We supply police forces and rescue services with field equipment from a catalogue. They ask for a small battery quadcopter that a patrol carries in its car and uses to watch a scene from above.

1. Volume: 100 a year, with spare batteries and spare wearing parts.
2. It hovers for 40 minutes on one battery, at 14.4 V nominal to suit our customers' chargers, and draws about 230 W.
3. Flying mass: 2,500 g.
4. Ready to fly, it fits within 1,000 x 1,000 x 350 mm. Packed for the car, no piece is longer than 650 mm.
5. One officer makes it ready in 5 minutes without tools, and changes the battery without tools. Nothing that the officer fits may go on the wrong way round.
6. It sends live colour and thermal pictures over 1 km in line of sight. The cameras are already chosen: a thermal core 21 mm square and a colour camera 14 mm square, each 18 mm long with its lens.
7. Both cameras can aim from straight down to the horizon in hover, and level ahead in forward flight.
8. The frame takes 16 N of thrust at each rotor.
9. It works outdoors in sun and rain. It lands on rough ground, where one foot may take the whole weight, and nothing but the legs comes within 100 mm of level ground.
10. Cost aim: 6,500 US dollars each for parts and labour, and 15,000 for all tooling.
11. We have machining, sheet metal, plastics and rubber moulding, several kinds of printing, a paint shop and an assembly room. Outside suppliers provide castings, composites, springs, gears, heat treatment, circuit boards and optics.

## Design

**What the brief asks of the airframe**

1. **Loads.** My mass estimate is about 2.8 kg, so I size for that: 27.5 N in hover, or 7 N a rotor. The worst flight case is 16 N at one rotor with its neighbour idle. The worst landing puts 27.5 N on one foot.

2. **Rotors of 410 mm.** Four discs give 0.53 m². Ideal hover power is 27.5^1.5 / √(2 x 1.225 x 0.53) = 127 W. With rotors at 0.65, motors and controllers at 0.88, and 8 W for electronics, that is about 230 W. Rotors of 330 mm would need about 284 W and land after 37 minutes.

**A frame that comes apart for the car**

3. **One tube and two plug-in arms.** A fixed frame with these rotors fails the 650 mm limit: with the blades at 45 degrees it still measures 490 + 290 = 780 mm. Four folding arms would fit, but need four locking hinges with power leads across them. An H needs two joints. Each arm carries two motors and their legs; the front one, the longer, is 552 mm over its feet with the blades turned across it.

4. **Rotors lean 8.5 degrees toward the nose.** The tube then lies level in forward flight. In hover its nose points up by the same angle, which the camera's range must cover.

**The tube is the battery**

5. **Sixteen 18650 cells, four in series and four in parallel,** give 14.4 V x 12 Ah = 173 Wh, or 45 minutes at 230 W. Three in parallel save 184 g, but last only about 37 minutes.

6. **The cells fill the fuselage tube, and the whole tube is exchanged.** A separate pack would need its own case and a larger body. The price is a longer change: pod, housing and both arms come off.

7. **The tube is phenolic laminate, 56 mm outside and 53.6 inside.** It insulates the cells and is cut from stock. Two rotors at full thrust give 32 N x 245 mm = 7.8 N m at its middle, about 3 MPa.

**Arms that fit one way only**

8. **Hub and end ring are turned from 6061.** The hub's 50.92 mm spigot slides into a 51 mm seat, and an M5 thumb screw draws it home. Two 4 mm dowels stand at 30 and 150 degrees in front, and at 60 and 120 behind, so no arm enters the wrong end. One slot is 4.04 mm wide and sets the angle. The other is 4.4 mm, so the two don't fight. One rotor at full thrust gives 16 N x 250 mm = 4 N m, or about 150 N on that one dowel.

9. **Booms are 18 x 0.8 mm 6061 tube.** At the hub's wall, 16 N x 220 mm gives 20 MPa even without the liners. Those are carbon tubes bonded in each root. They lift the first bending frequency to an estimated 90 Hz. The rotor hovers at 3,300 rpm, so 16 N takes 3,300 x √(16 / 7) = 4,990 rpm, or 83 Hz. That is close, so the frequency is to be tested; if it is too low, the liners need a thicker wall.

10. **Legs spring.** A 4 mm carbon rod slopes outward, 32 degrees from upright, to a foot below each arm tip. The whole weight on one long leg bends it with 14.6 N x 198 mm, about 460 MPa, and the foot yields some 25 mm. A wire stay ties the leg back to the boom.

**Motors**

11. **Direct-drive outrunners, 380 rpm/V.** They give 0.025 N m/A, so the controllers' 14 A limit allows 0.35 N m. Hover needs 0.14 N m against 0.2 rated, and 16 N of thrust about 0.32. The shaft runs in two 4 x 9 x 4 bearings, and a clip under the lower one takes the thrust.

**Seeing from straight down to the horizon**

12. **One tilt axis; the aircraft yaws to look elsewhere.** A two-axis gimbal costs and weighs more. Cameras that turn behind a fixed flat window would lose their view at the ends of the range, and a germanium dome works against the price. So the barrel, its two flat windows and the cameras turn together, from -8.5 to 90 degrees.

13. **The pivot lies 8.5 mm ahead of the barrel's axis and 26.5 mm under the tube.** The front rim then swings on a 24.8 mm radius and passes. On a central pivot the front wall alone would reach 30.5 mm and strike the tube.

14. **A wing servo with a 40-tooth pinion drives a sector of a 70-tooth wheel.** The range takes 98.5 x 1.75 = 172 of its 180 degrees. It gives 0.15 x 1.75 x 0.9 = 0.24 N m, and I rate the tilt's peak at 0.17. An estimated 76 g head, about 9 mm off the pivot, needs only 0.007 to be held. The yoke stands on four rubber mounts.

**Pod, housing and cables**

15. **The pod above holds the electronics and the housing below holds the camera.** Four latches join them round the tube. Lips and pegs guide the pod before its two plugs meet, and a post stops a reversed pod or tube. The link antenna stands in a plastic fin, clear of the metal.

16. **Each arm has two speed controllers on an aluminium heat spreader,** fed through one floating plug. An arm draws 28 A at most and is fused at 30 A. Motor leads run inside the boom. The camera leads lie in a slack loop over the cradle.

**Making**

- Pod shell, housing, mounts, guards and brackets for boards: printed ASA, which stands sunlight. At 100 a year, moulds for the two shells would take most of the tooling money. Layers are laid to suit each part's load where possible.
- Hubs, rings, motor bases, bells and barrel: turned 6061, then milled. Fits that must run true are cut in one piece.
- Propellers: moulded PA6-GF30, 200 of each hand a year plus spares; these repay their moulds.
- Pod floor, battery plates, insulators and foam: laser-cut.
- Bought: cells, stators, magnets, bearings, cameras, servo, radio, carbon rods and liners, seals, plugs.

**Assembly and service**

1. Weld the cells, join them to the battery board and its cage, and slide the train into the tube.
2. Pin and bond collars and end rings; fit the dock.
3. Bond liners and booms, fit the controllers, thread the leads, then fit mounts, motors and legs.
4. Build the camera unit, lower it into the housing and screw it to its rubber mounts.
5. Snap the housing on, plug in the arms, set the pod on and fit its latches. Propellers go on last.

To change the battery: open four latches, lift the pod, pull off the housing, unscrew two knobs.

**Check against the brief**

- 100 a year with spares: not shown; print and assembly hours are to be worked out.
- 40 minutes: to be tested. The sum gives 45 on a new pack, so an aged or cold one may fall short: 40 need 153 Wh, and how long a pack holds that has to be worked out.
- 14.4 V: met, 4 x 3.6 V. 230 W: to be tested.
- 2,500 g: missed, at an estimated 2.8 kg. Release waits for the buyer's answer whether 2.8 kg will do. If not, 300 g must come out of parts other than the cells, which the 40 minutes need, and the strength of those parts has to be worked out again. The model doesn't have this saving yet: it still shows the 2.8 kg design.
- Size: met, about 900 x 910 x 304 mm. Longest piece: met, 552 mm.
- Ready in 5 minutes: to be tested. No tools: met, though the battery change has many steps.
- Wrong assembly: met by dowels and post.
- Camera sizes: met, the cradle takes 21 and 14 mm squares, 18 mm long. 1 km link: to be tested.
- Camera aim: met, -8.5 to 90 degrees. The barrel passes the belly by about 1 mm and the tube by 1.7, so its sway on the rubber mounts is to be tested. In hover at the horizon an estimated 98 % of the thermal and 92 % of the colour field is clear. Level ahead in forward flight it is 78 and 73 %; the airframe hides sky. The buyer must say whether that is enough; if not, the camera must hang lower, on longer legs.
- 16 N a rotor: tube and booms have ample strength, at most 9 and 60 MPa at a hole's edge against about 50 and 240. Printed mounts, bonds, the dowel's short line contact and the booms' bending frequency are to be tested. That contact is under 2 mm long; 150 N gives some 900 MPa, which dents 6061, so flat-sided keys must first take the dowels' place.
- Landing on one foot: to be tested. The rod's 460 MPa leave out the shock, which can double them and is to be worked out first. Ground clearance: met, 114 mm with the camera at its lowest, less about 3 for the legs' bending.
- Sun: ASA stands the light; the cells' heat in the black tube is still to be worked out.
- Rain: to be tested. Tube and arms are sealed and the pod drains, but the belly is open downward while the camera is tilted.
- Cost: not costed; both sums are due before release. Printed shells, stock tube and a single tilt axis serve it.

design.py (build123d, millimetres) builds the pieces and their assembly, and ends with product, the parts list, where each made piece names the folder of its shop programs. Part 1 of 3:

FILE: design.py
"""H-frame police quadcopter: a battery tube that is changed by hand, two plug-in arms, and a pod and a camera housing that latch round it."""
import math

from build123d import *


def sin(degrees):
    return math.sin(math.radians(degrees))


def cos(degrees):
    return math.cos(math.radians(degrees))


def round_about(radius, angles):
    return [(radius * cos(a), radius * sin(a)) for a in angles]


def four(x, y):
    return [(-x, -y), (x, -y), (x, y), (-x, y)]


# ---- Airframe: x along the tube, z up, from the middle of the tube
PITCH, CANT = 5.5, 8.5  # slope of the tube on its feet; lean of rotors and legs against the tube
BOOM_X, MOTOR_Y = 245, 250
TUBE_D, TUBE_BORE, TUBE_END, TUBE_PLAY = 56, 53.6, 225, 1
DOCK_HOLE, BREATHER_X, BREATHER_HOLE, CLOCK_PIN_D, CLOCK_PIN_LENGTH = 20, -12, 5, 2, 4
BONDED_D = TUBE_BORE - 0.2  # what is bonded into the tube
CLEAR_M2, CLEAR_M25, CLEAR_M3, CLEAR_M5 = 2.4, 2.9, 3.4, 5.5
EDGE_BREAK = 0.3  # on cut edges that a hand meets

# ---- Arm root: z outward from the boom's axis, x along the boom, y up. Profiles are (r, z), then a chamfer, or a radius if negative
HUB_D, HUB_BORE, HUB_IN, HUB_OUT, HUB_WEB = 61, 56, -12, 14, 2.5
RING_BORE, RING_MOUTH, RING_FLANGE, RING_SEAT, RING_D = 51, 51.8, 8, 24, 52.6  # the wider mouth lets the seal pass the key slots
SPIGOT_D, SPIGOT_BORE, SPIGOT_END = RING_BORE - 0.08, 46.4, -30
SEAL_Z, SEAL_W, SEAL_D, SEAL_CORD = -25, 2.15, 48.6, 1.5
KEY_Z, KEY_D, KEY_LENGTH, KEY_DEPTH = -16, 4, 8, 6.5  # the keys enter before the plug
FRONT_KEYS, REAR_KEYS, KEY_SLOTS = (30, 150), (60, 120), (4.04, 4.4)  # each arm fits only its own end; the narrow slot clocks it
LEAD_X, LEAD_HOLE, LEAD_D, BUSH_BORE, BUSH_LENGTH = 15, 7, 2.2, 5, 6  # way of the phase leads
HUB_FRONT = [(HUB_BORE / 2, HUB_OUT, 0.4), (HUB_D / 2, HUB_OUT, 0.3), (HUB_D / 2, HUB_IN, 0.8)]
HUB_BACK = [(SPIGOT_D / 2, HUB_IN), (SPIGOT_D / 2, SPIGOT_END, 0.8), (SPIGOT_BORE / 2, SPIGOT_END, 0.3)]
CAP_T, CAP_RIM, CAP_SPIGOT, CAP_FLOOR = 10.5, 4.5, 4, 3.5
CAP_DOME = [(8.5, CAP_T), (HUB_D / 2, CAP_RIM, -2)]
CAP_SKIRT = [(HUB_BORE / 2 - 0.1, -CAP_SPIGOT, 0.5), (HUB_BORE / 2 - 0.1, 0), (HUB_D / 2, 0)]
CAP_RECESS = [(HUB_BORE / 2 - 2.4, -CAP_SPIGOT), (HUB_BORE / 2 - 2.4, CAP_FLOOR)]
CAP_SEAL_Z, CAP_SEAL_W, CAP_SEAL_D, KNOB_SEAL_D, KNOB_SEAL_DEPTH = -2, 1.3, HUB_BORE - 1.6, 8.6, 1.2
KNOB_D, KNOB_LENGTH, KNOB_THREAD, KNOB_HOLE = 15, 14.5, 11.2, 12.5
KNOB_NECK, KNOB_BALL = [(KNOB_D / 2 - 2, 0), (KNOB_D / 2, 3.5)], (KNOB_D / 2, KNOB_LENGTH, -6.5)
STUD_LENGTH, STUD_IN_KNOB, NUT_AF, NUT_T, NUT_PLAY = 118, 10, 8, 2.5, 0.3
BULKHEAD_Z, BULKHEAD_T, BULKHEAD_BOSS_D, BULKHEAD_BOSS = -79, 2, 10, 6  # the floor of the end ring
CLOCK_Z = BULKHEAD_Z + BULKHEAD_T + 1.8
ARM_PLUG_Y, ARM_PLUG_W, ARM_PLUG_H, ARM_PLUG_LENGTH, ARM_PLUG_SHOULDER, ARM_PLUG_FLOAT = 16, 16, 7, 6, 1.5, 0.5
ARM_SOCKET_H, ARM_SOCKET_FLANGE, ARM_SOCKET_SCREWS = 5, (30, 9, 3), [(-12, ARM_PLUG_Y), (12, ARM_PLUG_Y)]
ARM_PLUG_Z = BULKHEAD_Z + ARM_SOCKET_H + 0.6  # the plug stops short of its socket's face, so that the hub seats
CARRIER_T, CARRIER_SCREWS, CARRIER_W = 5, (-56, -50), 32
GUARD_D, GUARD_WALL, GUARD_END, GUARD_PILOT, GUARD_SCREWS = 50.2, 1.3, 1.6, 3, [(-13, 13.5), (13, 13.5)]
GUARD_FLOOR = ARM_PLUG_Z + 0.2 + GUARD_END
PLUNGER_D, PLUNGER_SEAT, PLUNGER_LENGTH, PLUNGER_STROKE = 4, 3.9, 5, 0.8
SPREADER_T, SPREADER_W, SPREADER_LENGTH, SPREADER_ROOT_W, SPREADER_ROOT, SPREADER_SCREW_Y = 8, 20, 52, 31, 10, 12.5
SPREADER_BORE = 6
NUT_Z = [HUB_IN - SPREADER_LENGTH - NUT_PLAY - k * NUT_T for k in (1, 2)]
PLUNGER_Z = NUT_Z[1] + NUT_T / 2
PCB_T, PAD_T = 1.6, 0.5
ESC_L, ESC_W, ESC_Z, ESC_HOLES = 50, 34, -39, [(-21.5, -6.5), (21.5, 6.5)]
ESC_PHASES, ESC_INLET, ESC_SIGNAL = [(-11, -14.3), (0, -14.3), (11, -14.3)], [(-3.5, 14.3), (3.5, 14.3)], (-18, 13)

# ---- Battery: 4 groups in series, of 4 cells each
CELL_D, CELL_LENGTH, CELL_PITCH, CELL_BUTTON_D, CELL_BUTTON, BUS_T, BUS_W = 18.4, 65, 19, 6.6, 1.2, 0.3, 30
PACK_LEAD_D, PACK_LEAD_CORE, LEAD_SLEEVE_D, BUS_HOLE, SHOULDER_T = 3.4, 2.6, 7, 7.2, 1
GROOVE_Y, BEAD_D, FUSE_LENGTH, THERMISTOR_X = -13.8, 2.4, 7, 58  # tap fuses and thermistors lie between two cells
PACK_X, GROUP_LENGTH = 26, CELL_LENGTH + 2 * BUS_T
HOLDER_D, HOLDER_T, NOTCH_AT, NOTCH_D = TUBE_BORE - 0.4, 8, 23.5, 11
FOAM_T, INSULATOR_T = 10, 1.5
BMS_L, BMS_W, BMS_Z, BMS_HOLES, CAGE_T = 46, 50, -6, four(19.5, 20.5), 2.6
BMS_CELLS, BMS_ARMS = [(0, 19.5), (0, 11.5)], [(way * 19, y) for way in (-1, 1) for y in (13.2, 6.5)]  # plus, then minus
BMS_THROTTLE, BMS_BALANCE, BMS_POD = (19, -4.6), (0, -7.6), (0, -21.7)

# ---- Boom tip: y outward, z up, from where the motor's axis meets the boom's
BOOM_D, BOOM_WALL, BOOM_END = 18, 0.8, -17
BOOM_SEAT = BOOM_D + 0.3  # passes the painted tube
LINER_D, LINER_BORE, LINER_START, LINER_LENGTH = 16, 14, 20, 140  # from the hub; lifts the boom's first mode to 90 Hz, over the rotor's 75
SLEEVE_D, SLEEVE_START, SLEEVE_NOSE, MOUNT_D, MOUNT_TOP, MOUNT_SEAT = 22.5, -38, 14, 34, 13, 9.4
MOUNT_PIN_Y, MOUNT_PIN_D, MOUNT_PIN_LENGTH, MOUNT_PIN_X = -21, 2, 6, 5
BUNG_D, BUNG_T = BOOM_D - 2 * BOOM_WALL - 0.2, 8
MOTOR_PLUG_W, MOTOR_PLUG_H, MOTOR_PLUG_PITCH, MOTOR_SOCKET_LENGTH, MOTOR_PLUG_LENGTH = 5.3, 12.4, 3.5, 10, 8
MOTOR_PLUG_Y = BOOM_END - BUNG_T + MOTOR_SOCKET_LENGTH
PLUG_ROOM_W, PLUG_ROOM = 7.6, [(BOOM_END, -7), (2, -7), (11.5, 3), (15.2, 10.5), (15.2, MOUNT_TOP), (-15, MOUNT_TOP), (-15, 9), (BOOM_END, 7)]
MOTOR_HOLES = round_about(12.5, (45, 135, 225, 315))  # motor face: 4 x M3 on a 25 mm circle
MOTOR_VENTS, MOTOR_VENT_D = round_about(12.5, (0, 90, 180, 270)), 7
HINGE_Y, HINGE_Z, LUG_W, LUG_R = -26, -14, 15.8, 5
HINGE_BUSH_D, HINGE_BUSH_LENGTH = 5, 16
LEG_ANGLE, BRACKET_LENGTH, BRACKET_T, BRACKET_W, BRACKET_TIP_W, BRACKET_HEEL, FORK_W, FORK_DEPTH = 32, 73, 4, 25, 10, 3, 16.2, 13.5
BRACKET_HOLES = [(20, 9), (33, 7), (45, 5.5)]
KNUCKLE_D, KNUCKLE_H, KNUCKLE_R, SOCKET_TOP = 13.5, 14, 4, 2
ROD_D, LONG_LEG, FOOT_D, FOOT_SOCKET = 4, 205, 10.5, 1.5
SHORT_LEG = LONG_LEG - 2 * BOOM_X * sin(PITCH) / cos(LEG_ANGLE) / cos(CANT - PITCH)
STAY_D, STAY_BEND_R, STAY_SIDE, STAY_KINKS, STAY_TAIL = 2.5, 5, 13, (26, 36), 8
STAY_TOP = BRACKET_LENGTH * math.tan(math.radians(LEG_ANGLE))
STAY_PATH = [(0, SOCKET_TOP), (0, STAY_KINKS[0]), (STAY_SIDE, STAY_KINKS[1]), (STAY_SIDE, STAY_TOP), (-STAY_TAIL, STAY_TOP)]
COLLAR_Y, COLLAR_D, COLLAR_LENGTH, EAR_X, EAR_T = HINGE_Y - BRACKET_LENGTH / cos(LEG_ANGLE), 22, 16, 5.5, 3
TUBE_Z = FOOT_D / 2 + (LONG_LEG * cos(LEG_ANGLE) + BRACKET_LENGTH * sin(LEG_ANGLE) - HINGE_Z) * cos(CANT - PITCH) - BOOM_X * sin(PITCH)

# ---- Motor: z from the boom's axis
CAN_D, CAN_BORE, CAN_LOW, CAN_HIGH = 41, 39, 19.5, 35.8
STATOR_D, STATOR_BORE, STATOR_Z, STATOR_H, SLOTS, POLES, AIR_GAP = 35, 12, 22, 10, 12, 14, 0.3
MAGNET_Z, LEDGE_BORE = STATOR_Z - 0.5, 38
SHAFT_D, BEARING_D, BEARING_W, BEARING_RELIEF = 4, 9, 4, 7.8  # bearing 684
PRESSED_SEAT, BONDED_SEAT = BEARING_D - 0.01, BEARING_D + 0.03  # the lower bearing is pressed into the base; the upper one slides in with the bell
BASE_FLANGE, BASE_TOP = 18.5, STATOR_Z + STATOR_H
BEARING_Z = (MOUNT_TOP, BASE_TOP - BEARING_W)
BASE_OUTSIDE = [(MOUNT_D / 2, MOUNT_TOP), (CAN_BORE / 2, BASE_FLANGE - 1.5), (CAN_BORE / 2, BASE_FLANGE, 0.3), (7, BASE_FLANGE), (7, STATOR_Z),
                (STATOR_BORE / 2 - 0.02, STATOR_Z), (STATOR_BORE / 2 - 0.02, BASE_TOP, 0.3)]
BELL_UNDER, PROP_SEAT, BELL_BORE = 34.3, 41, SHAFT_D - 0.03
BELL_LOWER = [(2.7, BASE_TOP), (2.7, BASE_TOP + 0.6), (3.4, BASE_TOP + 1.3), (3.4, BELL_UNDER), (CAN_BORE / 2 - 0.02, BELL_UNDER, 0.3), (CAN_BORE / 2 - 0.02, CAN_HIGH), (CAN_D / 2, CAN_HIGH)]
BELL_UPPER = [(CAN_D / 2, CAN_HIGH + 0.8, EDGE_BREAK), (10.5, PROP_SEAT - 3.7), (9, PROP_SEAT - 3.7), (9, PROP_SEAT, 0.3)]
BELL_WINDOWS, WINDOW_IN, WINDOW_OUT, SPOKE_W = 6, 10.8, 17.5, 3.5
SHIM_T, CLIP_T, CLIP_GROOVE_D, SHAFT_LOW, SHAFT_HIGH = 0.2, 0.6, 3.2, 11, 44
CLIP_Z = BEARING_Z[0] - SHIM_T - CLIP_T
PROP_HOLES = [(0, -6), (0, 6)]  # propeller face: 2 x M3, 12 apart, on a 4 mm pilot
PROP_HUB_D, PROP_HUB_T, PROP_HOLE_D, PROP_PLATE_D, PROP_PLATE_T, BLADE_LAND = 21, 4.4, 3.2, 19, 1.5, 0.9
# radius, chord, angle, thickness: 410 mm across, 140 mm pitch
BLADE = [(7, 14, 0, 3.6), (18, 17, 5, 3.7), (32, 25, 15, 3.5), (52, 35, 20, 3.1), (76, 39, 16.5, 2.7), (104, 37, 12, 2.3), (132, 33, 9.5, 2),
         (158, 28, 8, 1.7), (180, 22, 7, 1.5), (196, 16, 6.5, 1.3), (205, 8, 6.5, 1.2)]
AEROFOIL = [(0, 0), (0.1, 0.7), (0.3, 1), (0.5, 0.88), (0.75, 0.5), (1, 0)]  # share of the chord, share of the thickness
ROTOR_PHASES = (130, 120, 160, 145)

# ---- Pod and housing, in the airframe's axes
SEAM_Z, HALF_W, WALL, DECK_Z, CROWN_R = -2, 44, 1.6, 50, 12
# z, left end, right end, half width, corner radius left and right
POD_ROWS = [(SEAM_Z, -113, 113, HALF_W, 6, 6), (8, -124, 124, HALF_W, 18, 12), (18, -134, 131, HALF_W, 30, 18), (28, -140, 134, HALF_W, 39, 20), (DECK_Z - CROWN_R, -143, 134, HALF_W, 42, 20)]
DISC_X, DISC_D, DISC_H, TURRET_Z = -106, 68, 15, 62
TURRET_ROWS = [(36, -141.8, -40, 41, 40, 38), (50, -141.6, -58, 37.5, 36.5, 36), (TURRET_Z, -141.2, -69, 35.2, 34.6, 34.6)]
FIN_ROWS, FIN_R = [(44, -66, 19, 14, 11, 11), (88, -45, 13, 10, 8, 8)], 5
VENTS, VENT_D, VENT_SLOT, VENT_PITCH = [(-99, 33), (30, 30)], 23, 1.6, 4.2
SCREEN_D, SCREEN_T = 27, 0.2
NOSE_X, NOSE_Z, NOSE_HOLE, NOSE_BOSS = -143.5, 48, 8.2, 5
DISC_SCREWS, RECEIVER_SCREWS = round_about(28.5, (0, 120, 240)), [(0, -15), (0, 15)]
SADDLE_X, SADDLE_T, SADDLE_WALL, SEAT_Y, SEAT_H, SNAP_T, BARB = 54, 8, 2.6, 39.4, 15, 2.5, 0.6  # collars on the tube and their seats
EJECTORS, EJECTOR_D, EJECTOR_WIRE, EJECTOR_COILS, EJECTOR_FREE, EJECTOR_FITTED = four(SADDLE_X, 33), 6.3, 0.6, 8, 25, 13  # 9 N each; they press until the pod leaves its lips
EJECTOR_GRIP_D, EJECTOR_GRIP = 6.6, 3  # the end coils as fitted, sprung open over an ISO 4762 M3 head
FLOOR_Z, FLOOR_T, FLOOR_ENDS, FLOOR_HALF, FLOOR_SCREWS = 31.6, 1.2, (-110, 110), 40, [*EJECTORS, (22, 0), (104, 0)]
FC_X, FC_L, FC_W, FC_LIFT, FC_HOLES = -22, 72, 52, 4, four(32, 22)
FC_PLUGS = {"camera": (-9, 20), "battery": (12, -20.5), "radio": (30, -10), "video": (-30, -10), "receiver": (-30, 2.5), "service": (-30, 13.8)}
ENCODER_X, RADIO_X, MODULE_SCREWS = -87, 72, [(-16, -16), (16, 16)]
ANTENNA_X, ANTENNA_Z = -17, 58
DOCK_X, DOCK_Y, DOCK_SCREW_X, DOCK_WINDOW, DOCK_MATES = -31, 35, 13.5, (20, 6), 16
DOCKS = [(DOCK_X, DOCK_Y), (0, -DOCK_Y)]  # the pod's plugs: to the housing, to the battery
HARNESS_W, HARNESS_T, HARNESS_H, HARNESS_IN = 16.3, 4.2, 5.7, 3  # JST GH, 12 ways
LIP_H, KEY_POST_TOP = 10, DOCK_MATES + 2
BELLY_Z, BELLY_X, SEAM_X, BILGE_W, BILGE_H = -42, 76, 112, 7, 5
BUTTON, BUTTON_HOLE, LAMP, LAMP_WAY_Z = (-28, -28), 10.2, (87, -18), -36
BELLY_HOLES, BELLY_HOLE_D = [(SADDLE_X + 5, 0), (SADDLE_X + 5, 18)], 5  # they drain the rear bay
DRAINS, DRAIN_D = [(-SADDLE_X - 5, 0), (SADDLE_X - 5, 0)], 3  # one for each other bay of the housing
SCOOP_Z, SCOOP_R, SCOOP_DEPTH = -39, 17, 3  # a dish for the finger under each latch
LATCH_X, LATCH_Y, LATCH_Z, LATCH_W, LATCH_HALF, LATCH_ROCK = 66, 48, -10, 19, 22, 10
LATCH_BACK, LATCH_FACE, LATCH_GAP, LATCH_HOOK, LATCH_PLAY, LATCH_PIN_D, LATCH_PIN_LENGTH, CATCH = 3.3, 5.7, 12, 18.9, 0.5, 2, 18, 2.8
SPRING_Z, SPRING_D, SPRING_WIRE, SPRING_FREE, SPRING_COILS = -15, 5.5, 0.5, 10, 4
SPRING_FITTED = LATCH_BACK + LATCH_Y - HALF_W

# ---- Camera: z as in the airframe, x from the barrel's axis. The barrel tilts with the cameras
CAMERA_X, BARREL_D, BARREL_BORE, BARREL_Z, BARREL_FLOOR, OPENING, WINDOW_LAND, WINDOW_T = 6, 61, 58.4, -65, 1.6, (31, 43), 2, 1
BARREL_DRAINS, BARREL_DRAIN_D = round_about(26, (0, 180)), 2.5
BARREL_GAP, BARREL_SCREWS, SUNK_HEAD_D = 1, round_about(21.5, (0, 180)), 4.5  # room to sway on the dampers; two flush screws
BARREL_TOP, FLOOR_TOP = BELLY_Z - BARREL_GAP, BARREL_Z + BARREL_FLOOR
BARREL_OUTSIDE = [(BARREL_D / 2, BARREL_Z, -1.5), (BARREL_D / 2, BARREL_TOP)]
GEAR_NOTCH_ANGLE, GEAR_NOTCH_W, GEAR_NOTCH_DEPTH = 138, 8.5, 6  # in the rim's far side, for the tilt gear
DAMPERS, DAMPER_H, DAMPER_STUD, DAMPER_Z, DAMPER_BOSS_D = four(15, 32), 7, 2.5, BELLY_Z + WALL + 4.5, 7.5
YOKE_Z, YOKE_T, YOKE_FRONT, RAIL_Y, CHEEK_Y, CHEEK_R = DAMPER_Z + DAMPER_H, 2, -27, 31, 22.2, 5
TILT_X, TILT_Z, PIVOT_D, PIVOT_SHIM_T = -8.5, -54.5, 3, 0.5  # ahead of the barrel's axis, so that its front wall passes under the tube
TILT_RANGE = (-CANT, 90)  # from straight down in hover to level along the tube
PIVOT_SEAT, PIVOT_BEARING_W = 7.03, 3  # bearing 683, bonded
CHEEK_NECK = (BARREL_TOP - TILT_Z + 0.8, 20.2)  # from the pivot: behind the rim at full tilt, ahead of it at the other end
CORE_X, CORE_Y, CORE_W, CORE_PLAY, CORE_LENGTH, CORE_HOLES = 2, (-8.5, 9.5), (21, 14), (1, 0.4), 18, [(0, -4), (0, 4)]  # thermal, colour
CORE_BACK, CAMERA_LEAD_HOLE, CAMERA_LEAD_Y = FLOOR_TOP + WINDOW_T + 0.5 + CORE_LENGTH, 3, -6
GASKET_T, GASKET_FITTED, GASKET_LAP = 1.5, 1, 1
CRADLE_X, CRADLE_ENDS, CRADLE_LOW, CRADLE_T = (-12, 15), (PIVOT_SHIM_T - CHEEK_Y, 18.2), FLOOR_TOP + WINDOW_T + GASKET_FITTED, 1.5
CRADLE_FOOT, PIN_HOLE_DEPTH, GEAR_PIN, GEAR_PIN_D = 6, 4.5, (0, 8), 2
PIVOT_FIT, GEAR_PIN_FIT = PIVOT_D - 0.03, GEAR_PIN_D - 0.02
MODULE, TILT_TEETH, SERVO_TEETH, BACKLASH, SPLINE_D = 0.5, 70, 40, 0.04, 4
SECTOR_START, SECTOR_TEETH, SECTOR_HUB_D, SECTOR_W = 7, 22, 8, CHEEK_Y - PIVOT_SHIM_T - CRADLE_ENDS[1]
SERVO_GEAR_Y, SERVO_GEAR_W = CRADLE_ENDS[1] + 0.5, 2.5
GEAR_DISTANCE, SERVO_Z, SERVO_BACK, SERVO_SCREWS, SERVO_ADJUST = MODULE * (TILT_TEETH + SERVO_TEETH) / 2, -33, 1, (1.5, 12), 0.8
SERVO_X = TILT_X + math.sqrt(GEAR_DISTANCE ** 2 - (SERVO_Z - TILT_Z) ** 2)
SERVO_END = SERVO_X + 16.5 + SERVO_ADJUST

UP = (Align.CENTER, Align.CENTER, Align.MIN)
DOWN = (Align.CENTER, Align.CENTER, Align.MAX)
CUT = Mode.SUBTRACT


# ================================================================ Sketches
def half_section(points):
    """Half the section of a turned piece."""
    with BuildSketch(Plane.XZ) as section:
        Polygon(*[p[:2] for p in points], align=None)
        for r, z, size in (p for p in points if len(p) == 3):
            corner = section.vertices().sort_by_distance((r, z, 0))[0]
            chamfer(corner, size) if size > 0 else fillet(corner, -size)
    return section.sketch


def discs(places, d, plane=Plane.XY):
    with BuildSketch(plane) as sketch:
        with Locations(*places):
            Circle(d / 2)
    return sketch.sketch


def oblong(x0, x1, y0, y1, plane=Plane.XY, radius=0):
    with BuildSketch(plane) as sketch:
        with Locations(((x0 + x1) / 2, (y0 + y1) / 2)):
            RectangleRounded(abs(x1 - x0), abs(y1 - y0), radius) if radius else Rectangle(abs(x1 - x0), abs(y1 - y0))
    return sketch.sketch


def level(z):
    return Plane.XY.offset(z)


def side(y):
    """The plane of x and z at y; it faces -y."""
    return Plane.XZ.offset(-y)


def across(x):
    """The plane of y and z at x."""
    return Plane.YZ.offset(x)


def plan(z, x0, x1, half, r0, r1):
    """A level outline of the pod."""
    middle = (x0 + r0 + x1 - r1) / 2
    with BuildSketch(level(z)) as sketch:
        with BuildLine():
            FilletPolyline((middle, -half), (x1, -half), (x1, half), (middle, half), radius=r1)
            FilletPolyline((middle, half), (x0, half), (x0, -half), (middle, -half), radius=r0)
        make_face()
    return sketch.sketch.face()


def inset(rows, wall):
    """The rows of the room behind a wall."""
    inner = []
    for k, (z, x0, x1, half, r0, r1) in enumerate(rows):
        a, b = rows[max(k - 1, 0)], rows[min(k + 1, len(rows) - 1)]
        left, right = (wall * math.hypot(1, (b[i] - a[i]) / (b[0] - a[0])) for i in (1, 2))
        inner.append((z, x0 + left, x1 - right, half - wall, r0 - wall, r1 - wall))
    return inner


def crown(row, radius, left=1.0, lean=0.0):
    """Rows that round the top off; left is the share of that rounding at the left end."""
    z, x0, x1, half, r0, r1 = row
    steps = [(radius * sin(a), radius * (1 - cos(a))) for a in range(0, 91, 15)]
    return [(z + up, x0 + back * left + up * lean, x1 - back, half - back, r0 - back, r1 - back) for up, back in steps]


def holder_outline(plane=Plane.XY, opening=BUS_W + 0.8):
    """Fits the tube, with four cable ways."""
    with BuildSketch(plane) as sketch:
        Circle(HOLDER_D / 2)
        with PolarLocations(NOTCH_AT, 4):
            Circle(NOTCH_D / 2, mode=CUT)
        fillet([v for v in sketch.vertices() if math.hypot(v.X, v.Y) > HOLDER_D / 2 - 0.01 and abs(v.X * v.Y) > 1], 1)
        if opening:
            RectangleRounded(opening, opening, 5, mode=CUT)
    return sketch.sketch


def bell_window():
    with BuildSketch() as sketch:
        Circle(WINDOW_OUT)
        Circle(WINDOW_IN, mode=CUT)
        with PolarLocations(WINDOW_OUT / 2, BELL_WINDOWS, 180 / BELL_WINDOWS):
            Rectangle(WINDOW_OUT + 1, SPOKE_W, mode=CUT)
        fillet(sketch.vertices(), 2)
    return sketch.sketch


def blade_line(r, chord, angle, thick, share):
    """A line through the blade's section, nose first: share 1 is its back, -1 its face, 0 its middle."""
    camber = 0.04 * chord * min(angle / 6.5, 1)
    points = []
    for u, full in AEROFOIL:
        y = chord * (0.45 - u)
        middle = PROP_HUB_T / 2 + y * math.tan(math.radians(angle)) + camber * (4 * u * (1 - u) - 1)
        points.append((y, middle + share * (BLADE_LAND + (thick - BLADE_LAND) * full) / 2))
    return points


def blade_section(row):
    back, face = blade_line(*row, 1), blade_line(*row, -1)
    with BuildSketch(across(row[0])) as sketch:
        with BuildLine():
            Spline(*back)
            Line(back[-1], face[-1])
            Spline(*face[::-1])
            Line(face[0], back[0])
        make_face()
    return sketch.sketch.face()


def bracket_outline():
    with BuildSketch() as sketch:
        Polygon((-BRACKET_W / 2, -BRACKET_HEEL), (BRACKET_W / 2, -BRACKET_HEEL), (BRACKET_W / 2, BRACKET_HEEL), (BRACKET_TIP_W / 2, BRACKET_LENGTH - 4),
                (-BRACKET_TIP_W / 2, BRACKET_LENGTH - 4), (-BRACKET_W / 2, BRACKET_HEEL), align=None)
        with Locations((0, BRACKET_LENGTH)):
            Circle(KNUCKLE_D / 2)
        fillet([v for v in sketch.vertices() if BRACKET_LENGTH - KNUCKLE_D < v.Y < BRACKET_LENGTH - 1], 4.5)
        SlotOverall(2 * FORK_DEPTH, FORK_W, rotation=90, mode=CUT)
    return sketch.sketch


def spreader_outline():
    with BuildSketch() as sketch:
        with Locations((-SPREADER_LENGTH / 2, 0)):
            Rectangle(SPREADER_LENGTH, SPREADER_W)
        with Locations((-SPREADER_ROOT / 2, 0)):
            Rectangle(SPREADER_ROOT, SPREADER_ROOT_W)
        fillet([v for v in sketch.vertices() if abs(v.X + SPREADER_ROOT) < 0.01 and abs(v.Y) < SPREADER_W / 2 + 0.01], 4.5)
    return sketch.sketch


def gear_outline(teeth):
    """Involute teeth, 20 degrees; the first stands on +x."""
    pitch = MODULE * teeth / 2
    base, root, tip = pitch * cos(20), pitch - 1.25 * MODULE, pitch + MODULE

    def involute(r):
        angle = math.acos(min(base / r, 1))
        return math.degrees(math.tan(angle) - angle)

    def flank(middle, way):
        half = math.degrees((math.pi * MODULE / 2 - BACKLASH) / (2 * pitch)) + involute(pitch)
        return [round_about(r, [middle + way * (half - involute(r))])[0] for r in (root, pitch, tip)]

    with BuildSketch() as sketch:
        with BuildLine():
            for k in range(teeth):
                rise, fall, following = flank(360 * k / teeth, -1), flank(360 * k / teeth, 1), flank(360 * (k + 1) / teeth, -1)
                ThreePointArc(*rise)
                Line(rise[-1], fall[-1])
                ThreePointArc(*fall[::-1])
                Line(fall[0], following[0])
        make_face()
    return sketch.sketch


def sector_outline(radius):
    """The part of the tilt gear that meshes, from one tooth gap to another, and its hub."""
    first, last = (-360 / TILT_TEETH * teeth for teeth in (SECTOR_START - 0.5, SECTOR_START + SECTOR_TEETH - 0.5))
    with BuildSketch() as sketch:
        Polygon((0, 0), *round_about(2 * radius, (last, (first + last) / 2, first)), align=None)
        Circle(radius, mode=Mode.INTERSECT)
        Circle(SECTOR_HUB_D / 2)
        fillet([v for v in sketch.vertices() if abs(math.hypot(v.X, v.Y) - SECTOR_HUB_D / 2) < 0.01 and min(abs(math.degrees(math.atan2(v.Y, v.X)) - a) for a in (first, last)) < 1], 3)
    return sketch.sketch


def key_slots(angles):
    with BuildSketch() as sketch:
        for angle, width in zip(angles, KEY_SLOTS):
            with Locations(Rot(0, 0, angle) * Pos(RING_BORE / 2 + 1, 0)):
                Rectangle(8, width)
    return sketch.sketch


def arm_socket_window(grow=0.1, wider=0.0):
    half = ARM_PLUG_W / 2 + wider + grow
    return oblong(-half, half, ARM_PLUG_Y - ARM_PLUG_H / 2 - grow, ARM_PLUG_Y + ARM_PLUG_H / 2 + grow, radius=2 + grow)


def motor_plug_outline(grow=0.0):
    return oblong(-MOTOR_PLUG_W / 2 - grow, MOTOR_PLUG_W / 2 + grow, -MOTOR_PLUG_H / 2 - grow, MOTOR_PLUG_H / 2 + grow, radius=2 + grow)


# ================================================================ Fuselage and battery
CLOCK_PINS = [(way * x, d / 2) for x, d in ((SADDLE_X, TUBE_D + 2 * SADDLE_WALL), (BOOM_X + CLOCK_Z, TUBE_D)) for way in (-1, 1)]  # x, z of the top


def make_fuselage_tube():
    with BuildPart() as part:
        extrude(discs([(0, 0)], TUBE_D, Plane.YZ), TUBE_END, both=True)
        extrude(discs([(0, 0)], TUBE_BORE, Plane.YZ), TUBE_END, both=True, mode=CUT)
        extrude(discs([(DOCKS[1][0], 0)], DOCK_HOLE, side(0)), TUBE_D, mode=CUT)
        extrude(discs([(BREATHER_X, 0)], BREATHER_HOLE), TUBE_D, mode=CUT)
        extrude(discs([(x, 0) for x, z in CLOCK_PINS], CLOCK_PIN_D + 0.1), TUBE_D, mode=CUT)
    return part.part


RING_END = BULKHEAD_Z - HUB_IN
RING_FLOOR = RING_END + BULKHEAD_T
RING_OUTSIDE = [(TUBE_D / 2, 0, 0.2), (TUBE_D / 2, -RING_FLANGE), (BONDED_D / 2, -RING_FLANGE), (BONDED_D / 2, -RING_SEAT), (RING_D / 2, -RING_SEAT - 1),
                (RING_D / 2, RING_END, 0.5), (BULKHEAD_BOSS_D / 2, RING_END), (BULKHEAD_BOSS_D / 2, RING_END - BULKHEAD_BOSS, 0.5)]
RING_INSIDE = [(RING_BORE / 2, RING_FLOOR), (RING_BORE / 2, -KEY_DEPTH - 2), (RING_MOUTH / 2, -KEY_DEPTH - 0.5), (RING_MOUTH / 2, 0, 0.5)]


def end_ring(keys):
    """One cup holds the hub's seat, the key slots, the socket and the thumb screw's thread true to each other."""
    with BuildPart() as part:
        revolve(half_section([*RING_OUTSIDE, (2.5, RING_END - BULKHEAD_BOSS), (2.5, RING_FLOOR, 0.5), *RING_INSIDE]), Axis.Z)
        extrude(key_slots(keys), -KEY_DEPTH, mode=CUT)
        extrude(Pos(0, 0, RING_END) * arm_socket_window(), BULKHEAD_T, mode=CUT)
        extrude(discs(ARM_SOCKET_SCREWS, CLEAR_M25, level(RING_END)), BULKHEAD_T, mode=CUT)
        extrude(discs([(0, CLOCK_Z - HUB_IN)], CLOCK_PIN_D + 0.05, side(TUBE_D / 2)), CLOCK_PIN_LENGTH, mode=CUT)
    return part.part


def make_front_end_ring():
    return end_ring(FRONT_KEYS)


def make_rear_end_ring():
    return end_ring(REAR_KEYS)


def make_tube_collar():  # its ears lie on the housing's seats, its legs snap under them, and the pod's springs press on its shoulders
    leg, catch, top = SEAT_Y - 0.2, SEAM_Z - SEAT_H - 0.1, FLOOR_Z - EJECTOR_FITTED
    shoulder, ear = EJECTORS[2][1] + EJECTOR_GRIP_D / 2 + 0.7, HALF_W - WALL - 0.4
    half = [(20, SEAM_Z), (leg - SNAP_T - 1, SEAM_Z), (leg - SNAP_T, SEAM_Z - 1), (leg - SNAP_T, catch - 4), (leg - 0.3, catch - 4), (SEAT_Y + BARB, catch - BARB - 0.4),
            (SEAT_Y + BARB, catch - BARB), (leg, catch + 0.2), (leg, SEAM_Z), (ear, SEAM_Z), (ear, SEAM_Z + 3), (shoulder, SEAM_Z + 9), (shoulder, top), (20, top)]
    with BuildPart() as part:
        with BuildSketch(Plane.YZ):
            Circle(TUBE_D / 2 + SADDLE_WALL)
            for way in (-1, 1):
                Polygon(*[(way * y, z) for y, z in half], align=None)
            Circle(TUBE_D / 2 + 0.15, mode=CUT)
        extrude(amount=SADDLE_T / 2, both=True)
        extrude(discs([(0, 0)], CLOCK_PIN_D + 0.05), TUBE_D, mode=CUT)
    return part.part


def make_battery_dock():  # seals the tube's hole and carries the battery's socket for the pod
    half, back, low, ceiling, room = DOCK_SCREW_X + 4, -TUBE_D / 2 + 8, SEAM_Z - 14, SEAM_Z - 1.4, HARNESS_W / 2 + 0.45
    with BuildPart() as part:
        extrude(oblong(-half, half, -DOCK_Y - 4.5, back, level(low), 2), SEAM_Z - low)
        extrude(oblong(-DOCK_HOLE / 2 - 3, DOCK_HOLE / 2 + 3, -DOCK_Y + 4.1, back, level(SEAM_Z)), DOCK_HOLE / 2 + 2.5 - SEAM_Z)
        extrude(discs([(0, 0)], TUBE_D + 0.2, Plane.YZ), half, both=True, mode=CUT)
        extrude(discs([(0, 0)], DOCK_HOLE - 0.3, side(back)) & oblong(-half, half, ceiling, half, side(back)), 10)  # a spigot in the hole
        extrude(discs([(0, 0)], TUBE_BORE, Plane.YZ), half, both=True, mode=CUT)
        extrude(discs([(0, 0)], DOCK_HOLE - 3, side(back)), 9, mode=CUT)
        extrude(oblong(-room, room, -DOCK_Y - 2.6, back, level(low + 2)), ceiling - low - 2, mode=CUT)
        extrude(oblong(-room, room, -DOCK_Y - 2.6, -DOCK_Y + 2.6, level(SEAM_Z)), -2, mode=CUT)
        extrude(discs([(-DOCK_SCREW_X, -DOCK_Y), (DOCK_SCREW_X, -DOCK_Y)], 3.5, level(SEAM_Z)), -5.6, mode=CUT)
    return part.part


def make_cell_holder():
    with BuildPart() as part:
        extrude(holder_outline(), HOLDER_T)
        extrude(discs(four(CELL_PITCH / 2, CELL_PITCH / 2), CELL_D + 0.3), HOLDER_T, mode=CUT)
    return part.part


def bus_plate(hole):
    with BuildPart() as part:
        with BuildSketch():
            RectangleRounded(BUS_W, BUS_W, 5.5)
            Circle(hole / 2, mode=CUT)
            with GridLocations(CELL_PITCH, CELL_PITCH, 2, 2):
                SlotOverall(7, 0.8, mode=CUT)  # parts the two spot welds on each cell
        extrude(amount=BUS_T)
    return part.part


def make_bus_plate():  # passes the sleeve of the pack's lead
    return bus_plate(BUS_HOLE)


def make_terminal_plate():  # the pack's lead is soldered in its middle
    return bus_plate(PACK_LEAD_CORE)


def make_shoulder_insulator():  # keeps a plate off the cans round the cells' plus buttons
    with BuildPart() as part:
        with BuildSketch():
            RectangleRounded(BUS_W + 0.4, BUS_W + 0.4, 5.5)
            Circle(BUS_HOLE / 2, mode=CUT)
            with GridLocations(CELL_PITCH, CELL_PITCH, 2, 2):
                Circle(CELL_BUTTON_D / 2 + 0.2, mode=CUT)
            with PolarLocations(BUS_W / 2, 4):
                SlotOverall(6, BEAD_D + 0.6, mode=CUT)
        extrude(amount=SHOULDER_T)
    return part.part


def make_pack_insulator():  # covers the pack's live end
    with BuildPart() as part:
        extrude(holder_outline(opening=0), INSULATOR_T)
    return part.part


def make_pack_cushion():  # squeezed by 27% between the pack and the end ring; its notch holds the wired socket until that is screwed on
    width, height, _ = ARM_SOCKET_FLANGE
    with BuildPart() as part:
        with BuildSketch():
            Circle(HOLDER_D / 2)
            Circle(BULKHEAD_BOSS_D / 2 + 1, mode=CUT)
            with Locations((0, HOLDER_D / 2)):
                RectangleRounded(width, 2 * (HOLDER_D / 2 - ARM_PLUG_Y) + height, 3, mode=CUT)
        extrude(amount=FOAM_T)
    return part.part


def make_board_cage():
    with BuildPart() as part:
        for x in (-PACK_X, PACK_X - CAGE_T):
            extrude(holder_outline(across(x)), CAGE_T)
        for way in (-1, 1):
            extrude(oblong(-PACK_X + 1, PACK_X - 1, way * (BUS_W / 2 + 0.5), way * (BMS_HOLES[2][1] + 2.5), level(BMS_Z - 7)), 4.5)
        extrude(discs(BMS_HOLES, 4.8, level(BMS_Z)), -4)
        extrude(discs(BMS_HOLES, 1.8, level(BMS_Z)), -7, mode=CUT)
    return part.part


def bare_board(length, width, screws, *wire_holes):
    with BuildPart() as part:
        extrude(oblong(-length / 2, length / 2, -width / 2, width / 2, radius=2), PCB_T)
        for places, d in ((screws, 2.7), *wire_holes):
            extrude(discs(places, d), PCB_T, mode=CUT)
    return part.part


def make_battery_board():
    return bare_board(BMS_L, BMS_W, BMS_HOLES, (BMS_CELLS, 3.75), (BMS_ARMS, 3))


def make_speed_controller():
    return bare_board(ESC_L, ESC_W, ESC_HOLES, (ESC_PHASES + ESC_INLET, 2.15))


def make_flight_board():
    return bare_board(FC_L, FC_W, FC_HOLES)


# ================================================================ Arms
HUB_WEB_HOLES = [([(0, 0)], CLEAR_M5), ([(0, -SPREADER_SCREW_Y), (0, SPREADER_SCREW_Y)], CLEAR_M25), ([(-LEAD_X, 0), (LEAD_X, 0)], LEAD_HOLE)]


def hub(keys):
    """The boom is bonded in both walls, and to the web by a fillet of epoxy along it."""
    with BuildPart() as part:
        revolve(half_section([(0, HUB_IN + HUB_WEB), (HUB_BORE / 2, HUB_IN + HUB_WEB), *HUB_FRONT, *HUB_BACK, (SPIGOT_BORE / 2, HUB_IN), (0, HUB_IN)]), Axis.Z)
        revolve(oblong(SEAL_D / 2, HUB_D / 2, SEAL_Z - SEAL_W / 2, SEAL_Z + SEAL_W / 2, Plane.XZ), Axis.Z, mode=CUT)
        extrude(discs([(0, 0)], BOOM_SEAT, Plane.YZ), HUB_D, both=True, mode=CUT)
        for angle in keys:
            extrude(discs([(0, 0)], KEY_D - 0.03, Plane((0, 0, KEY_Z), z_dir=(cos(angle), sin(angle), 0))), HUB_D, mode=CUT)
        for places, d in HUB_WEB_HOLES:
            extrude(discs(places, d, level(HUB_IN)), HUB_WEB, mode=CUT)
    return part.part


def make_front_hub():
    return hub(FRONT_KEYS)


def make_rear_hub():
    return hub(REAR_KEYS)


def make_end_cap():
    with BuildPart() as part:
        revolve(half_section([(CLEAR_M5 / 2, CAP_T), *CAP_DOME, *CAP_SKIRT[::-1], *CAP_RECESS, (CLEAR_M5 / 2, CAP_FLOOR)]), Axis.Z)
        revolve(oblong(CAP_SEAL_D / 2, HUB_D / 2, CAP_SEAL_Z - CAP_SEAL_W / 2, CAP_SEAL_Z + CAP_SEAL_W / 2, Plane.XZ), Axis.Z, mode=CUT)
        extrude(discs([(0, 0)], KNOB_SEAL_D, level(CAP_T)), -KNOB_SEAL_DEPTH, mode=CUT)
    return part.part


def make_knob():
    with BuildPart() as part:
        bore = [(0, KNOB_HOLE), (2.1, KNOB_HOLE), (2.1, KNOB_THREAD), (2.5, KNOB_THREAD), (2.5, 0)]
        revolve(half_section([*KNOB_NECK, KNOB_BALL, (0, KNOB_LENGTH), *bore]), Axis.Z)
    return part.part


SPREADER_TAPS = [(x + ESC_Z - HUB_IN, way * y) for x, y in ESC_HOLES for way in (1, -1)]


def make_heat_spreader():
    with BuildPart() as part:
        extrude(spreader_outline(), SPREADER_T / 2, both=True)
        extrude(discs([(0, 0)], SPREADER_BORE, Plane.YZ), -SPREADER_LENGTH, mode=CUT)
        extrude(discs([(-SPREADER_SCREW_Y, 0), (SPREADER_SCREW_Y, 0)], 2.5, Plane.YZ), -SPREADER_ROOT + 2, mode=CUT)
        extrude(discs(SPREADER_TAPS, 2.5), SPREADER_T, both=True, mode=CUT)
        extrude(discs([(z - HUB_IN, 0) for z in CARRIER_SCREWS], 2.5, side(SPREADER_W / 2)), 5, mode=CUT)
    return part.part


def make_plug_carrier():  # lets the arm's plug float into its socket, and holds the ball that clicks on the flats of the thumb screw's nut
    seat, back, nose = SPREADER_W / 2, ARM_PLUG_Z + ARM_PLUG_LENGTH, NUT_AF / 2 + PLUNGER_STROKE
    with BuildPart() as part:
        with BuildSketch(level(GUARD_FLOOR)):
            add(oblong(-CARRIER_W / 2, CARRIER_W / 2, seat, ARM_PLUG_Y + ARM_PLUG_H / 2 + 2.3))
            Circle(GUARD_D / 2 - GUARD_WALL - 0.3, mode=Mode.INTERSECT)
        extrude(amount=back + 2 - GUARD_FLOOR)
        extrude(oblong(-SPREADER_T / 2, SPREADER_T / 2, nose + 0.2, seat, level(GUARD_FLOOR)), NUT_Z[0] + NUT_T - GUARD_FLOOR)
        extrude(oblong(-SPREADER_T / 2, SPREADER_T / 2, seat, seat + CARRIER_T, level(back)), CARRIER_SCREWS[1] + 4 - back)
        extrude(Pos(0, 0, back) * arm_socket_window(ARM_PLUG_FLOAT, ARM_PLUG_SHOULDER), -ARM_PLUG_LENGTH, mode=CUT)
        extrude(Pos(0, 0, back) * arm_socket_window(-0.8), 2, mode=CUT)
        extrude(discs([(0, z) for z in CARRIER_SCREWS], CLEAR_M25, side(seat)), -CARRIER_T, mode=CUT)
        extrude(discs([(0, PLUNGER_Z)], PLUNGER_SEAT, side(nose)), -PLUNGER_LENGTH, mode=CUT)
        extrude(discs(GUARD_SCREWS, 1.8, level(GUARD_FLOOR)), ARM_PLUG_LENGTH + 2, mode=CUT)
    return part.part


def make_controller_guard():  # covers the speed controllers while the arm is off
    outer, pilot, end, shoulder = GUARD_D / 2, SPIGOT_BORE / 2 - 0.15, GUARD_FLOOR - GUARD_END, SPIGOT_END - 0.2
    with BuildPart() as part:
        revolve(half_section([(SPREADER_BORE / 2, end), (outer, end, 0.8), (outer, shoulder), (pilot, shoulder), (pilot, SPIGOT_END + GUARD_PILOT),
                              (pilot - GUARD_WALL, SPIGOT_END + GUARD_PILOT), (pilot - GUARD_WALL, shoulder - 1), (outer - GUARD_WALL, shoulder - 3.5),
                              (outer - GUARD_WALL, GUARD_FLOOR), (SPREADER_BORE / 2, GUARD_FLOOR)]), Axis.Z)
        with BuildSketch(level(GUARD_FLOOR)):  # the pilot is left off where it has to pass the plug carrier
            add(oblong(-outer, outer, SPREADER_W / 2 - 1, outer))
            Circle(outer - GUARD_WALL, mode=Mode.INTERSECT)
        extrude(amount=-GUARD_FLOOR, mode=CUT)
        extrude(Pos(0, 0, end) * arm_socket_window(ARM_PLUG_FLOAT), GUARD_END, mode=CUT)
        extrude(discs(GUARD_SCREWS, CLEAR_M2, level(end)), GUARD_END, mode=CUT)
    return part.part


def make_thermal_pad():
    with BuildPart() as part:
        with BuildSketch():
            RectangleRounded(ESC_L, SPREADER_W, 1)
            with Locations(*ESC_HOLES):
                Circle(CLEAR_M25 / 2, mode=CUT)
        extrude(amount=PAD_T)
    return part.part


def make_boom():
    half = MOTOR_Y + BOOM_END
    with BuildPart() as part:
        extrude(discs([(0, 0)], BOOM_D, Plane.XZ), half, both=True)
        extrude(discs([(0, 0)], BOOM_D - 2 * BOOM_WALL, Plane.XZ), half, both=True, mode=CUT)
        extrude(discs([(0, 0)], CLEAR_M5, Plane.YZ), BOOM_D, both=True, mode=CUT)
        extrude(discs([(-LEAD_X, 0), (LEAD_X, 0)], LEAD_HOLE, Plane.YZ), BOOM_D, both=True, mode=CUT)
        pins = [(way * (MOTOR_Y + MOUNT_PIN_Y), 0) for way in (-1, 1)]
        extrude(discs(pins, MOUNT_PIN_D + 0.1, Plane.YZ.rotated((0, -CANT, 0))), BOOM_D, both=True, mode=CUT)
    return part.part


def make_boom_bung():  # the motor's socket is potted in it, and seals the boom
    with BuildPart() as part:
        Cylinder(BUNG_D / 2, BUNG_T, align=UP)
        chamfer(part.edges().sort_by(Axis.Z)[-1], 0.5)
        extrude(motor_plug_outline(0.1), BUNG_T, mode=CUT)
        for way in (-1, 1):
            extrude(discs([(0, BOOM_END - MOUNT_PIN_Y)], MOUNT_PIN_D + 0.1, across(way * (MOUNT_PIN_X - 0.5))), way * MOUNT_PIN_LENGTH, mode=CUT)
    return part.part

def make_motor_mount():
    with BuildPart() as part:
        revolve(sleeve_half(), Axis.Y)
        loft([oblong(-9, 9, -24, 9, level(-3), 8.9), oblong(-MOUNT_D / 2, MOUNT_D / 2, -MOUNT_D / 2 - 1, MOUNT_D / 2, level(MOUNT_SEAT), MOUNT_D / 2 - 0.1),
              oblong(-MOUNT_D / 2, MOUNT_D / 2, -MOUNT_D / 2 - 1, MOUNT_D / 2, level(MOUNT_TOP), MOUNT_D / 2 - 0.1)], ruled=True)
        with BuildSketch(Plane.YZ):
            with Locations((HINGE_Y, HINGE_Z)):
                Circle(LUG_R)
                Polygon((-LUG_R, 0), (LUG_R, 0), (LUG_R + 4, 6), (-LUG_R, 6), align=None)
        extrude(amount=LUG_W / 2, both=True)
        extrude(discs([(0, 0)], BOOM_SEAT, side(BOOM_END)), BOOM_END - SLEEVE_START, mode=CUT)
        with BuildSketch(Plane.YZ):  # room for the motor's plug, with a drain
            Polygon(*PLUG_ROOM, align=None)
        extrude(amount=PLUG_ROOM_W / 2, both=True, mode=CUT)
        extrude(discs([(0, MOTOR_PLUG_Y + MOTOR_PLUG_LENGTH)], DRAIN_D), -SLEEVE_D, mode=CUT)
        extrude(discs([(0, 0)], BEARING_D, level(MOUNT_TOP)), -3, mode=CUT)
        extrude(discs(MOTOR_HOLES, CLEAR_M3), MOUNT_TOP, mode=CUT)
        with BuildSketch(level(MOUNT_SEAT)):  # reliefs for the screws and their washers, open to the outside
            for place, angle in zip(MOTOR_HOLES, (25, 155, 200, 340)):
                SlotCenterPoint(Vector(place) + Vector(*round_about(6, [angle])[0]), place, 7.4)
        extrude(amount=-SLEEVE_D, mode=CUT)
        extrude(discs([(HINGE_Y, HINGE_Z)], HINGE_BUSH_D + 0.1, Plane.YZ), LUG_W, both=True, mode=CUT)
        extrude(discs([(MOUNT_PIN_Y, 0)], MOUNT_PIN_D + 0.05, Plane.YZ), SLEEVE_D, both=True, mode=CUT)
    return part.part


def sleeve_half():
    """Half the plan of the mount's sleeve."""
    with BuildSketch() as sketch:
        Polygon((0, SLEEVE_START), (SLEEVE_D / 2, SLEEVE_START), (SLEEVE_D / 2, SLEEVE_NOSE), (0, SLEEVE_NOSE), align=None)
        fillet(sketch.vertices().sort_by_distance((SLEEVE_D, SLEEVE_NOSE, 0))[0], 7)
    return sketch.sketch


def make_boom_collar():
    with BuildPart() as part:
        extrude(discs([(0, 0)], COLLAR_D, Plane.XZ), COLLAR_LENGTH / 2, both=True)
        for x in (-EAR_X, EAR_X):
            extrude(oblong(x - EAR_T / 2, x + EAR_T / 2, HINGE_Z - 3.5, -6, side(-COLLAR_LENGTH / 2), 1), -COLLAR_LENGTH * 0.75)
        extrude(discs([(0, 0)], BOOM_SEAT, Plane.XZ), COLLAR_LENGTH, both=True, mode=CUT)
        extrude(discs([(0, HINGE_Z)], STAY_D + 0.1, Plane.YZ), COLLAR_D, both=True, mode=CUT)
    return part.part


def make_leg_bracket():
    with BuildPart() as part:
        extrude(bracket_outline(), BRACKET_T / 2, both=True)
        with Locations((0, BRACKET_LENGTH)):
            Cylinder(KNUCKLE_D / 2, KNUCKLE_H)
        fillet([e for e in part.edges() if abs(abs(e.center().Z) - KNUCKLE_H / 2) < 0.01], KNUCKLE_R)
        for y, d in BRACKET_HOLES:
            with Locations((0, y)):
                Hole(d / 2)
        with Locations((0, BRACKET_LENGTH)):
            Hole(STAY_D / 2 + 0.05)
        extrude(discs([(0, BRACKET_LENGTH)], ROD_D + 0.1, level(SOCKET_TOP)), -KNUCKLE_H, mode=CUT)
        extrude(discs([(0, 0)], 2, Plane.YZ), BRACKET_W, mode=CUT)
        extrude(discs([(0, 0)], 2.1, Plane.YZ), -BRACKET_W, mode=CUT)
    return part.part


def make_leg_stay():
    with BuildPart() as part:
        with BuildLine(Plane.XZ) as path:
            FilletPolyline(*STAY_PATH, radius=STAY_BEND_R)
        sweep(discs([(0, 0)], STAY_D, level(SOCKET_TOP)), path.line)
    return part.part


def make_ball_foot():
    with BuildPart() as part:
        Sphere(FOOT_D / 2)
        extrude(discs([(0, 0)], ROD_D + 0.05, level(-FOOT_SOCKET)), FOOT_D, mode=CUT)
    return part.part


# ================================================================ Motor and rotor
BASE_UPPER_SEAT = [(BONDED_SEAT / 2, BASE_TOP, 0.3), (BONDED_SEAT / 2, BEARING_Z[1]), (BEARING_RELIEF / 2, BEARING_Z[1])]
BASE_LOWER_SEAT = [(BEARING_RELIEF / 2, BEARING_Z[0] + BEARING_W), (PRESSED_SEAT / 2, BEARING_Z[0] + BEARING_W), (PRESSED_SEAT / 2, MOUNT_TOP, 0.3)]


def make_motor_base():
    with BuildPart() as part:
        revolve(half_section(BASE_OUTSIDE + BASE_UPPER_SEAT + BASE_LOWER_SEAT), Axis.Z)
        extrude(discs(MOTOR_HOLES, 3), BASE_FLANGE, mode=CUT)
        extrude(discs(MOTOR_VENTS, MOTOR_VENT_D), BASE_FLANGE, mode=CUT)
    return part.part


def make_motor_bell():
    with BuildPart() as part:
        revolve(half_section([(BELL_BORE / 2, BASE_TOP), *BELL_LOWER, *BELL_UPPER, (BELL_BORE / 2, PROP_SEAT, 0.3)]), Axis.Z)
        extrude(bell_window(), PROP_SEAT, mode=CUT)
        extrude(discs(PROP_HOLES, 3), PROP_SEAT, mode=CUT)
    return part.part


FLUX_INSIDE = [(CAN_BORE / 2, CAN_HIGH, 0.3), (CAN_BORE / 2, MAGNET_Z), (LEDGE_BORE / 2, MAGNET_Z), (LEDGE_BORE / 2, CAN_LOW)]  # the magnets stand on the ledge


def make_flux_ring():
    with BuildPart() as part:
        revolve(half_section([(CAN_D / 2, CAN_LOW), (CAN_D / 2, CAN_HIGH, 0.2), *FLUX_INSIDE]), Axis.Z)
    return part.part


def make_motor_shaft():
    with BuildPart() as part:
        revolve(half_section([(0, SHAFT_LOW), (SHAFT_D / 2, SHAFT_LOW, 0.3), (SHAFT_D / 2, SHAFT_HIGH, 0.4), (0, SHAFT_HIGH)]), Axis.Z)
        revolve(oblong(CLIP_GROOVE_D / 2, SHAFT_D, CLIP_Z - 0.05, CLIP_Z + CLIP_T, Plane.XZ), Axis.Z, mode=CUT)
    return part.part


def propeller(clockwise):
    """Balanced on a mandrel by sanding the heavier blade; the bell is balanced with putty between its magnets."""
    with BuildPart() as part:
        blade = loft([blade_section(row) for row in BLADE])
        add(blade, rotation=(0, 0, 180))
        Cylinder(PROP_HUB_D / 2, PROP_HUB_T, align=UP)
        Hole(SHAFT_D / 2 + 0.025)
        with Locations(*PROP_HOLES):
            Hole(PROP_HOLE_D / 2)
        if clockwise:
            mirror(about=Plane.XZ, mode=Mode.REPLACE)
    return part.part


def make_anticlockwise_propeller():
    return propeller(False)


def make_clockwise_propeller():
    return propeller(True)


def make_propeller_plate():
    with BuildPart() as part:
        with BuildSketch():
            Circle(PROP_PLATE_D / 2)
            with Locations(*PROP_HOLES):
                Circle(CLEAR_M3 / 2, mode=CUT)
        extrude(amount=PROP_PLATE_T)
    return part.part


# ================================================================ Pod
def pod_body(wall):
    """The pod as one solid; with a wall, the room inside it."""
    rows, turret, fin = inset(POD_ROWS, wall), inset(TURRET_ROWS, wall), inset(FIN_ROWS, wall)
    turret[-1] = (TURRET_Z - wall, *turret[-1][1:])
    lean = (FIN_ROWS[1][1] - FIN_ROWS[0][1]) / (FIN_ROWS[1][0] - FIN_ROWS[0][0])
    with BuildPart() as part:
        for body in (rows, crown(rows[-1], CROWN_R - wall, left=0.6), turret, fin, crown(fin[-1], FIN_R - wall, lean=lean)):
            loft([plan(*row) for row in body])
    return part.part


def make_pod_shell():
    ledge = LATCH_Z + LATCH_HOOK - LATCH_PLAY
    with BuildPart() as part:
        add(pod_body(0))
        add(pod_body(WALL), mode=CUT)
        extrude(discs([(0, 0)], TUBE_D + TUBE_PLAY, Plane.YZ), BOOM_X, both=True, mode=CUT)
        extrude(oblong(-BOOM_X, BOOM_X, -(TUBE_D + TUBE_PLAY) / 2, (TUBE_D + TUBE_PLAY) / 2), 2 * SEAM_Z, mode=CUT)
        for x, z in VENTS:
            with BuildSketch(Plane.XZ):
                with Locations(Location((x, z), 50)):
                    for k in range(-2, 3):
                        with Locations((0, k * VENT_PITCH)):
                            SlotOverall(math.sqrt(VENT_D ** 2 - (2 * k * VENT_PITCH) ** 2), VENT_SLOT)
            extrude(amount=HALF_W + 1, both=True, mode=CUT)
        for x, y in four(LATCH_X, HALF_W):  # catches, with a ramp that opens the latch as the pod comes down
            out = math.copysign(1, y)
            with BuildSketch(across(x)):
                Polygon((y - out, ledge), (y + out * CATCH, ledge), (y + out * CATCH, ledge - 1.2), (y, ledge - 7), (y - out, ledge - 7), align=None)
            extrude(amount=LATCH_GAP / 2 - 0.6, both=True)
        extrude(discs(FLOOR_SCREWS, 8, level(FLOOR_Z + FLOOR_T)), DECK_Z - 1.1 - FLOOR_Z - FLOOR_T)
        extrude(discs(FLOOR_SCREWS, 4, level(FLOOR_Z + FLOOR_T)), 7, mode=CUT)
        web = extrude(oblong(-SEAM_X, SEAM_X, ANTENNA_Z + 8, FIN_ROWS[1][0] + FIN_R, side(0)), -WALL, mode=Mode.PRIVATE)  # stiffens the fin and carries the link antenna
        add(web & pod_body(WALL / 2))
        extrude(discs([(0, NOSE_Z)], 13, across(NOSE_X)), NOSE_BOSS)
        extrude(discs([(0, NOSE_Z)], NOSE_HOLE, across(NOSE_X)), 10, mode=CUT)
        top = Plane((DISC_X, 0, TURRET_Z))
        extrude(discs(DISC_SCREWS + RECEIVER_SCREWS, CLEAR_M25, top), -WALL, mode=CUT)
        extrude(discs([(10, 0)], 8, top), -WALL, mode=CUT)
    return part.part


def make_ejector_spring():  # grips a floor screw's head; holds the housing up against the tube, and lifts the pod when the latches open
    coiled, opened, head = EJECTOR_D / 2, EJECTOR_GRIP_D / 2, EJECTOR_FITTED - EJECTOR_GRIP
    outside = [(coiled, 0), (coiled, head - EJECTOR_WIRE), (opened, head), (opened, EJECTOR_FITTED)]
    return turned([*outside, *[(r - EJECTOR_WIRE, z) for r, z in outside[::-1]]])


def make_antenna_disc():
    with BuildPart() as part:
        Cylinder(DISC_D / 2, DISC_H, align=UP)
        chamfer(part.edges().sort_by(Axis.Z)[-1], 1.5)
        Cylinder(DISC_D / 2 - WALL - 0.4, DISC_H - WALL, align=UP, mode=CUT)
        extrude(discs(DISC_SCREWS, 7.5), DISC_H - 1.6)
        extrude(discs(DISC_SCREWS, 3.5), 7, mode=CUT)
    return part.part


FC_POSTS = [(FC_X + x, y) for x, y in FC_HOLES]
MODULE_HOLES = [(middle + x, y) for middle in (ENCODER_X, RADIO_X) for x, y in MODULE_SCREWS]
DOCK_HOLES = [(x + way * DOCK_SCREW_X, y) for x, y in DOCKS for way in (-1, 1)]


def make_pod_floor():
    with BuildPart() as part:
        with BuildSketch():
            add(plan(0, *FLOOR_ENDS, FLOOR_HALF, 20, 6))
            for places, d in ((FLOOR_SCREWS, CLEAR_M3), (FC_POSTS, 4.2), (MODULE_HOLES + DOCK_HOLES, CLEAR_M25)):
                with Locations(*places):
                    Circle(d / 2, mode=CUT)
            for x, y, length, width in ((FC_X, 0, 40, 26), (RADIO_X + 10, -29, 36, 10), (RADIO_X + 10, 29, 36, 10), *((x, y, *DOCK_WINDOW) for x, y in DOCKS)):
                with Locations((x, y)):
                    RectangleRounded(length, width, 2.5, mode=CUT)
        extrude(amount=FLOOR_T)
    return part.part


# ================================================================ Lower housing
def housing_body(wall):
    """The housing as one solid; with a wall, the room inside it."""
    end = wall * math.hypot(1, (SEAM_X - BELLY_X) / (SEAM_Z - BELLY_Z))
    rise = wall * (SEAM_X - BELLY_X) / (SEAM_Z - BELLY_Z)
    half, low, bilge = HALF_W - wall, BELLY_Z + wall, 0.6 * wall
    with BuildPart() as part:
        loft([oblong(-x, x, -half, half, level(z), 6 - wall) for x, z in ((BELLY_X + rise - end, low), (SEAM_X + 1 - end, SEAM_Z))])
        for way in (-1, 1):
            with BuildSketch(Plane.YZ):
                Polygon((way * (half - BILGE_W + bilge), low), (way * half, low + BILGE_H - 0.7 * bilge), (way * half, low), align=None)
            extrude(amount=SEAM_X, both=True, mode=CUT)
    return part.part


def scoops(wall):
    with BuildPart() as part:
        with Locations(*[(x, y, SCOOP_Z) for x, y in four(LATCH_X, HALF_W + SCOOP_R - SCOOP_DEPTH)]):
            Sphere(SCOOP_R + wall)
    return part.part
